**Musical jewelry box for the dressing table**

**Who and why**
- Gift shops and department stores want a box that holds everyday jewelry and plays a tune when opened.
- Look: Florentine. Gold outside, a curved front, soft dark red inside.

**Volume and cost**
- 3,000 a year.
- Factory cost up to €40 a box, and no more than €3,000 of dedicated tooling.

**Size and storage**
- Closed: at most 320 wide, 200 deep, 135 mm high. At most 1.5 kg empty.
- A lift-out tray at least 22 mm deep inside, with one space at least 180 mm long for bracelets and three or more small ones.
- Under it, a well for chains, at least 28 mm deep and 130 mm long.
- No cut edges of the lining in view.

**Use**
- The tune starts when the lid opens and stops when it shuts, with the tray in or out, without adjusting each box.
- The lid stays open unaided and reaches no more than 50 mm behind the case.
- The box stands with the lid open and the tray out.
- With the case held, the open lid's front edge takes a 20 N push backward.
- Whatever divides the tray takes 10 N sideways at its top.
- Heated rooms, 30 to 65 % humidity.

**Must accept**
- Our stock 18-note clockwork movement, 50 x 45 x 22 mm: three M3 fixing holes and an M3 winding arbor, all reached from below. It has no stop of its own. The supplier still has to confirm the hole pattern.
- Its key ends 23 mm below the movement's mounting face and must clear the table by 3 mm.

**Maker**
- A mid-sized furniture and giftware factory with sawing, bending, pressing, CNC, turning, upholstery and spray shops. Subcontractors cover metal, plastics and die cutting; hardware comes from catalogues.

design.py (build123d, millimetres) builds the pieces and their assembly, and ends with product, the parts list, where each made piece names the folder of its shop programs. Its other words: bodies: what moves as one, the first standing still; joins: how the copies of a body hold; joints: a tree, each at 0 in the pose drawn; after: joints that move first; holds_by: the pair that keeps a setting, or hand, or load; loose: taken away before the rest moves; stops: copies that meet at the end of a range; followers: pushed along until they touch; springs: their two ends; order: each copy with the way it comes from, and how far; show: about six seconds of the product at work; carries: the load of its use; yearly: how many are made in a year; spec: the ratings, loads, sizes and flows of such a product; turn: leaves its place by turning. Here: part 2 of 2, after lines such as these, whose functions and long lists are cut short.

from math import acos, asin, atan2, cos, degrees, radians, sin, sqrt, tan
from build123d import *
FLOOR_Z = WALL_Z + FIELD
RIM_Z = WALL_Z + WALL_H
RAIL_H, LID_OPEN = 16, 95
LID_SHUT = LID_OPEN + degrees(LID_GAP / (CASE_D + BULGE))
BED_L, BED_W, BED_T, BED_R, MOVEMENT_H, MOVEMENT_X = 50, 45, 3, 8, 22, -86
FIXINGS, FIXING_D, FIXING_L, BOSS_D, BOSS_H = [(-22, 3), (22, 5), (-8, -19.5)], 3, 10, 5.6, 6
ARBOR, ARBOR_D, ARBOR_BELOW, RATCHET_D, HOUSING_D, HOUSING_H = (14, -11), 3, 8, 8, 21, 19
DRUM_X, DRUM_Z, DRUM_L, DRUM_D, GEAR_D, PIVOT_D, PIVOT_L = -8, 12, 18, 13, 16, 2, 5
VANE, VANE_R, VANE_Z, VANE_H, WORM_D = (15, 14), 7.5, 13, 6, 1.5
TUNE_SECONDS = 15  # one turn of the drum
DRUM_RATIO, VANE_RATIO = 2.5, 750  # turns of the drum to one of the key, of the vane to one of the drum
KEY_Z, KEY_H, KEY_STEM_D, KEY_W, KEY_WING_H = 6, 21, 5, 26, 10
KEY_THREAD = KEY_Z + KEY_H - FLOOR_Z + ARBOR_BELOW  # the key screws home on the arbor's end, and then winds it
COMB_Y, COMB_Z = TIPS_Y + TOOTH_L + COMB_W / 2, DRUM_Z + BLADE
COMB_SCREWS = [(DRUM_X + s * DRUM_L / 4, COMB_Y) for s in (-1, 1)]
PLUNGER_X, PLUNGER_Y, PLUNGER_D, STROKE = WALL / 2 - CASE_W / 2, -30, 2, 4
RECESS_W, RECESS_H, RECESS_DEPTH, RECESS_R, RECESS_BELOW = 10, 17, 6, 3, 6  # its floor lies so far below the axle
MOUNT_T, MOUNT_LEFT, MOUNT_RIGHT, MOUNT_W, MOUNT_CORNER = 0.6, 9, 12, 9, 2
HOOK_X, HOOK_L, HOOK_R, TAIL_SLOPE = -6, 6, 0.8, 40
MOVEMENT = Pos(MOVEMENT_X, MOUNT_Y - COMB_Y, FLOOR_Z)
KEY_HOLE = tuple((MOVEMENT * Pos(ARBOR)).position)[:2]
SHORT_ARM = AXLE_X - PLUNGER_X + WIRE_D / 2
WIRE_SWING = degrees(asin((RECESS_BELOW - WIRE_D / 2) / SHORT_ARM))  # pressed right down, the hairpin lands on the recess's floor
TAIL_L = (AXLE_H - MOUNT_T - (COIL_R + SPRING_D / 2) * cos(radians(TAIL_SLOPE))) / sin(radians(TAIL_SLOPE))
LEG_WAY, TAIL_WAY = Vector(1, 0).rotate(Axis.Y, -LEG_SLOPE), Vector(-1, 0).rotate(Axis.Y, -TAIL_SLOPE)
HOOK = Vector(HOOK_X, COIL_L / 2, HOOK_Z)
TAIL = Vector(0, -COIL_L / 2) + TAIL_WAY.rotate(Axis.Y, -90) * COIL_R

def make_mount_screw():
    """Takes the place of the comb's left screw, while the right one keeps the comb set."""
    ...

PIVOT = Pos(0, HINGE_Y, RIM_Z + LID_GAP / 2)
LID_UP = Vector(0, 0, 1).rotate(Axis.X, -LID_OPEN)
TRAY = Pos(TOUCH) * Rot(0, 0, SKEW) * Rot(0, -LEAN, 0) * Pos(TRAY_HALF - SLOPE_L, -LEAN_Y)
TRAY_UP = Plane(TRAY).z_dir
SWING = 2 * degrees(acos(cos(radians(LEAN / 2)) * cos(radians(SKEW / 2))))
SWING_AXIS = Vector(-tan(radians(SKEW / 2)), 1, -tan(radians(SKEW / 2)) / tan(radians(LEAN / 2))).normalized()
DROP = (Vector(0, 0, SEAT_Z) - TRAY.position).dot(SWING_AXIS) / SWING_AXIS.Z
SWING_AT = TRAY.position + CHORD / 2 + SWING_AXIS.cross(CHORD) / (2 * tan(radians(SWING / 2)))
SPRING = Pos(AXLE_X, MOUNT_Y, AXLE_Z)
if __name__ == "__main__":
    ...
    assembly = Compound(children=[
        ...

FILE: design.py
        MOVEMENT * Pos(*COMB_SCREWS[0], COMB_Z + MOUNT_T) * make_mount_screw(),  # Mount screw-1
    ])


def made(material, finish, *names, **more):
    return {name: {"folder": name.lower().replace(" ", "_"), "material": material, "finish": finish, **more} for name in names}


def copies(name, count, first=1):
    return [f"{name}-{n}" for n in range(first, first + count)]

def put(way, travel, *names):
    return [{"put": name if isinstance(name, list) else [name], "from": way, "travel": travel} for name in names]


def built(group, first, way, travel, *names):
    return {"group": group, "steps": [{"put": [first]}, *put(way, travel, *names)]}


def glued(first, *others):
    return [[first, other, "glue"] for other in others]


def playing(start, end, move):
    """The key runs back against the way it was wound."""
    drum = 360 * end / TUNE_SECONDS
    return {"move": {**move, "key": -drum / DRUM_RATIO, "drum": drum, "vane": drum * VANE_RATIO}, "seconds": end - start, "steady": True}


GILT = "#cf9630 gold paint"  # case, lid and tray are gilded once glued up, so their glue faces stay bare
VELVET = "#8e0419 velvet"
HINGE, UNIT = "brass stop hinge 30 x 19, 95 degrees", "18-note wind-up musical movement 50 x 45 x 22"
LIFT, SEATED = 25, {"tray.slide": DROP, "tray.turn": SWING}
AJAR = {"lid": LID_OPEN - 5}  # the finger is about to reach the vane
PAUSE, CAUGHT = 3.75, 97
UP, DOWN = (0, 0, 1), (0, 0, -1)
WALLS = ["Left wall-1", "Right wall-1", "Front wall-1", "Back wall-1"]
RAILS = [*copies("Side rail", 2), "Front rail-1", "Back rail-1"]
TRAY_WALLS = [*copies("Tray end", 2), "Tray front-1", "Tray back-1"]
WELL_CARDS = ["Ledge card-1", "Back card-1", "Partition card-1", "Front card-1"]
TRAY_CARDS = ["Tray back card-1", *copies("Tray end card", 2)]
DIVIDERS, SLEEVES = ([f"{place} {kind}-1" for place in ("Long", "Cross", "Side", "Right side")] for kind in ("divider", "sleeve"))

product = {
    "name": "Musical jewelry box",
    "yearly": 3000,
    "pieces": {
        **made("plywood", GILT, "Base", "Lid top", "Medallion", "Tray bottom"),
        **made("mahogany", GILT, "Front wall", "Back wall", "Left wall", "Right wall", "Tray ledge", "Front ledge", "Front rail", "Back rail",
               "Side rail", "Tray front", "Tray back", "Tray end"),
        **made("beech", GILT, "Foot"),
        **made("mahogany", "mahogany", "Cover ledge", "Partition", "Long divider", "Cross divider", "Side divider", "Right side divider"),
        **made("plywood", "plywood", "Cover"),
        **made("fabric", VELVET, "Cover lining", "Floor lining", "Well lining", "Lid lining", "Tray floor lining", "Tray front lining",
               "Tray wall lining", "Long sleeve", "Cross sleeve", "Side sleeve", "Right side sleeve"),
        **made("card", "card", "Ledge card", "Back card", "Partition card", "Front card", "Cover card", "Lid card", "Tray front card", "Tray back card",
               "Tray end card"),
        **made("brass C260", "brass", "Plunger", "Plunger guide", "Wire mount"),
        **made("stainless spring steel 301", "stainless steel", "Stop wire"),
        **made("stainless spring steel 301", "stainless steel", "Return spring", flexible=True),
        "Case leaf": {"bought": HINGE, "material": "brass", "finish": "brass"},
        "Lid leaf": {"bought": HINGE, "material": "brass", "finish": "brass"},
        "Movement": {"bought": UNIT, "material": "zinc", "finish": "zinc steel", "grams": 45,
                     "threads": [{"male": False, "d": FIXING_D, "pitch": 0.5, "from": [*at, start], "to": [*at, end]}
                                 for at, start, end in [*((at, 0, BOSS_H) for at in FIXINGS), (COMB_SCREWS[0], COMB_Z, BED_T)]]},
        "Arbor": {"bought": UNIT, "material": "steel", "finish": "steel",
                  "threads": [{"male": True, "d": ARBOR_D, "pitch": 0.5, "from": [0, 0, -1], "to": [0, 0, -ARBOR_BELOW]}]},
        "Drum": {"bought": UNIT, "material": "brass", "finish": "brass", "grams": 4},
        "Vane": {"bought": UNIT, "material": "brass", "finish": "brass"},
        "Key": {"bought": "winding key M3 for musical movements", "material": "steel", "finish": "brass",
                "threads": [{"male": False, "d": ARBOR_D, "pitch": 0.5, "from": [0, 0, KEY_H], "to": [0, 0, KEY_H - KEY_THREAD]}]},
        "Hinge screw": {"bought": "WOOD 2x12", "finish": "brass"},
        "Cover screw": {"bought": "WOOD 2x12", "finish": "brass"},
        "Mount screw": {"bought": "ISO7045 M3x6"},
        "Fixing screw": {"bought": "ISO7045 M3x10"},
        "Washer": {"bought": "ISO7089 M3"},
        "Wave washer": {"bought": "DIN137 M3"},
    },
    "bodies": {
        "case": ["Base-1"],
        "lid": ["Lid top-1", *RAILS, "Lid lining-1", "Lid card-1", "Medallion-1", *copies("Lid leaf", 2), *copies("Hinge screw", 4, 5)],
        "tray": ["Tray bottom-1", *TRAY_WALLS, "Tray floor lining-1", "Tray front lining-1", "Tray wall lining-1", "Tray front card-1", *TRAY_CARDS,
                 *DIVIDERS, *SLEEVES],
        "plunger": ["Plunger-1"],
        "stop wire": ["Stop wire-1"],
        "key": ["Arbor-1", "Key-1"],
        "drum": ["Drum-1"],
        "vane": ["Vane-1"],
    },
    "joins": [
        *glued("Base-1", *copies("Foot", 4), *WALLS, "Tray ledge-1", "Front ledge-1", "Cover ledge-1", "Partition-1", "Floor lining-1"),
        *glued("Lid top-1", *RAILS, "Lid card-1", "Medallion-1"),
        *glued("Tray bottom-1", *TRAY_WALLS, *DIVIDERS, "Tray floor lining-1"),
        *[[a, b, "glue"] for frame in (WALLS, RAILS, TRAY_WALLS) for a in frame[:2] for b in frame[2:]],  # in the corner rebates
        *glued("Right wall-1", "Tray ledge-1"),
        *glued("Front wall-1", "Front ledge-1"),
        *glued("Left wall-1", "Cover ledge-1", "Plunger guide-1"),
        *glued("Back wall-1", "Partition-1"),
        *glued("Well lining-1", *WELL_CARDS, "Tray ledge-1", "Back wall-1", "Partition-1", "Front ledge-1"),
        *glued("Cover card-1", "Cover-1", "Cover lining-1"),
        *glued("Lid lining-1", "Lid card-1"),
        *glued("Tray front lining-1", "Tray front card-1", "Tray front-1"),
        *glued("Tray wall lining-1", *TRAY_CARDS, "Tray back-1", *copies("Tray end", 2)),
        *[[a, b, "glue"] for a, b in zip(DIVIDERS, SLEEVES)],
    ],

    "joints": [
        # The tray has no guide: this is the way that a hand carries it
        {"name": "tray", "type": "turn-slide", "on": "case", "moves": "tray", "at": SWING_AT, "axis": UP, "about": SWING_AXIS,
         "range": {"slide": [DROP, LIFT], "turn": [0, SWING]}, "after": {"tray.slide": LIFT, "tray.turn": SWING}, "loose": True},
        {"name": "lid", "type": "hinge", "on": "case", "moves": "lid", "at": PIVOT.position, "axis": [1, 0, 0], "range": [0, LID_SHUT], "after": SEATED,
         "holds_by": "hand"},
        {"name": "plunger", "type": "slide", "on": "case", "moves": "plunger", "at": [PLUNGER_X, PLUNGER_Y, RIM_Z], "axis": UP,
         "range": [-SHORT_ARM * sin(radians(WIRE_SWING)), 0]},
        {"name": "stop wire", "type": "hinge", "on": "case", "moves": "stop wire", "at": SPRING.position, "axis": [0, 1, 0], "range": [-WIRE_SWING, 0]},
        # Key, drum and vane are geared together inside the movement. A click lets the key wind alone, about five turns,
        # and the wire's finger stops all three at the vane. Here each turns by itself and without end
        {"name": "key", "type": "hinge", "on": "case", "moves": "key", "at": [*KEY_HOLE, FLOOR_Z], "axis": UP},
        {"name": "drum", "type": "hinge", "on": "case", "moves": "drum", "at": (MOVEMENT * Pos(DRUM_X, ARBOR[1], DRUM_Z)).position, "axis": [1, 0, 0]},
        {"name": "vane", "type": "hinge", "on": "case", "moves": "vane", "at": (MOVEMENT * Pos(*VANE, VANE_Z)).position, "axis": UP},
    ],
    "stops": [
        {"joint": "lid", "at": 0, "between": ["Lid leaf-1", "Case leaf-1"]},
        {"joint": "lid", "at": LID_SHUT, "between": ["Front rail-1", "Front wall-1"]},
        {"joint": "plunger", "at": 0, "between": ["Plunger-1", "Plunger guide-1"]},
        {"joint": "stop wire", "at": -WIRE_SWING, "between": ["Stop wire-1", "Left wall-1"]},
    ],
    "followers": [
        {"joint": "plunger", "between": ["Plunger-1", "Side rail-1"], "toward": 1},
        {"joint": "stop wire", "between": ["Stop wire-1", "Plunger-1"], "toward": 1},
    ],
    "springs": [{"copy": "Return spring-1", "from": ["case", SPRING.position + TAIL + TAIL_WAY * TAIL_L],
                 "to": ["stop wire", SPRING.position + HOOK + (0, HOOK_L)]}],

    "order": [
        {"put": ["Base-1"]},
        *put(DOWN, 10, copies("Foot", 4)),
        *put(UP, 80, *WALLS, "Tray ledge-1", "Partition-1", "Front ledge-1", "Cover ledge-1"),
        # The case is gilded now. The stop is built on the movement and tried on the bench: the wire goes in with its long arm raised,
        # and the spring lets it down into the fork.
        {"group": "stop", "steps": [{"put": ["Wire mount-1"]}, *put(UP, 15, "Return spring-1"),
                                    {"put": ["Stop wire-1"], "from": [0, 1, 0], "travel": 20, "turn": {"at": SPRING.position, "axis": [0, 1, 0], "angle": -30}}]},
        {"group": "works", "steps": [{"put": ["Movement-1", "Arbor-1", "Drum-1", "Vane-1"]}, *put((0, 1, 0), 25, "@stop"), *put(UP, 15, "Mount screw-1")]},
        {"put": ["@works"], "path": [[0, 0, ARBOR_BELOW + 1], [RECESS_DEPTH, 0, 0], [0, 0, 70]]},
        *put(DOWN, 25, copies("Washer", 3), copies("Wave washer", 3), copies("Fixing screw", 3), "Key-1"),
        built("plunger", "Plunger-1", UP, 60, "Plunger guide-1"),
        built("well", "Well lining-1", DOWN, 35, WELL_CARDS),
        *put(UP, 70, "@plunger", "Floor lining-1", "@well"),
        *put(UP, 15, [*copies("Case leaf", 2), *copies("Lid leaf", 2)], copies("Hinge screw", 4)),
        built("pad", "Lid card-1", -LID_UP, 10, "Lid lining-1"),
        # Lid and tray are gilded before their linings go in.
        {"group": "lid", "steps": [{"put": ["Lid top-1"]}, *put(LID_UP, 10, "Medallion-1"), *put(-LID_UP, 25, *RAILS, "@pad")]},
        *put(LID_UP, 30, "@lid"),
        *put(-LID_UP, 15, copies("Hinge screw", 4, 5)),
        *put(UP, 70, "Cover-1", copies("Cover screw", 2)),
        built("cover pad", "Cover card-1", UP, 10, "Cover lining-1"),
        *put(UP, 70, "@cover pad"),
        built("tray front", "Tray front lining-1", -TRAY_UP, 30, "Tray front card-1"),
        built("tray walls", "Tray wall lining-1", -TRAY_UP, 30, TRAY_CARDS),
        *[built(f"divider {n}", a, TRAY_UP, 25, b) for n, (a, b) in enumerate(zip(DIVIDERS, SLEEVES))],
        built("tray", "Tray bottom-1", TRAY_UP, 40, *TRAY_WALLS, "Tray floor lining-1", "@tray front", "@tray walls",
              *[f"@divider {n}" for n in range(len(DIVIDERS))]),
        *put(UP, 120, "@tray"),
    ],
    "show": [
        playing(0, 0.5, {"tray.slide": LIFT}),
        playing(0.5, 1.75, {"tray.turn": SWING, "tray.slide": DROP + 2 * LIFT}),
        playing(1.75, 2.5, SEATED),
        playing(2.5, PAUSE, AJAR),
        {"move": {"lid": LID_SHUT, "vane": 360 * PAUSE / TUNE_SECONDS * VANE_RATIO + CAUGHT}, "seconds": 0.3},
        {"move": {"lid": LID_SHUT}, "seconds": 0.6},
        {"move": AJAR, "seconds": 0.3},
        playing(PAUSE, 5, {"lid": 0}),
        playing(5, 5.5, {}),
    ],
    "carries": [{"on": ["Floor lining-1"], "newtons": 10}],
    "spec": {"work": [{"drive": "lid", "by": "hand", "out": "plunger", "travel": STROKE}],
             "loads": [{"joint": "lid", "newtons": 20}, {"on": "Side divider-1", "newtons": 10, "way": Plane(TRAY).x_dir}]},
}
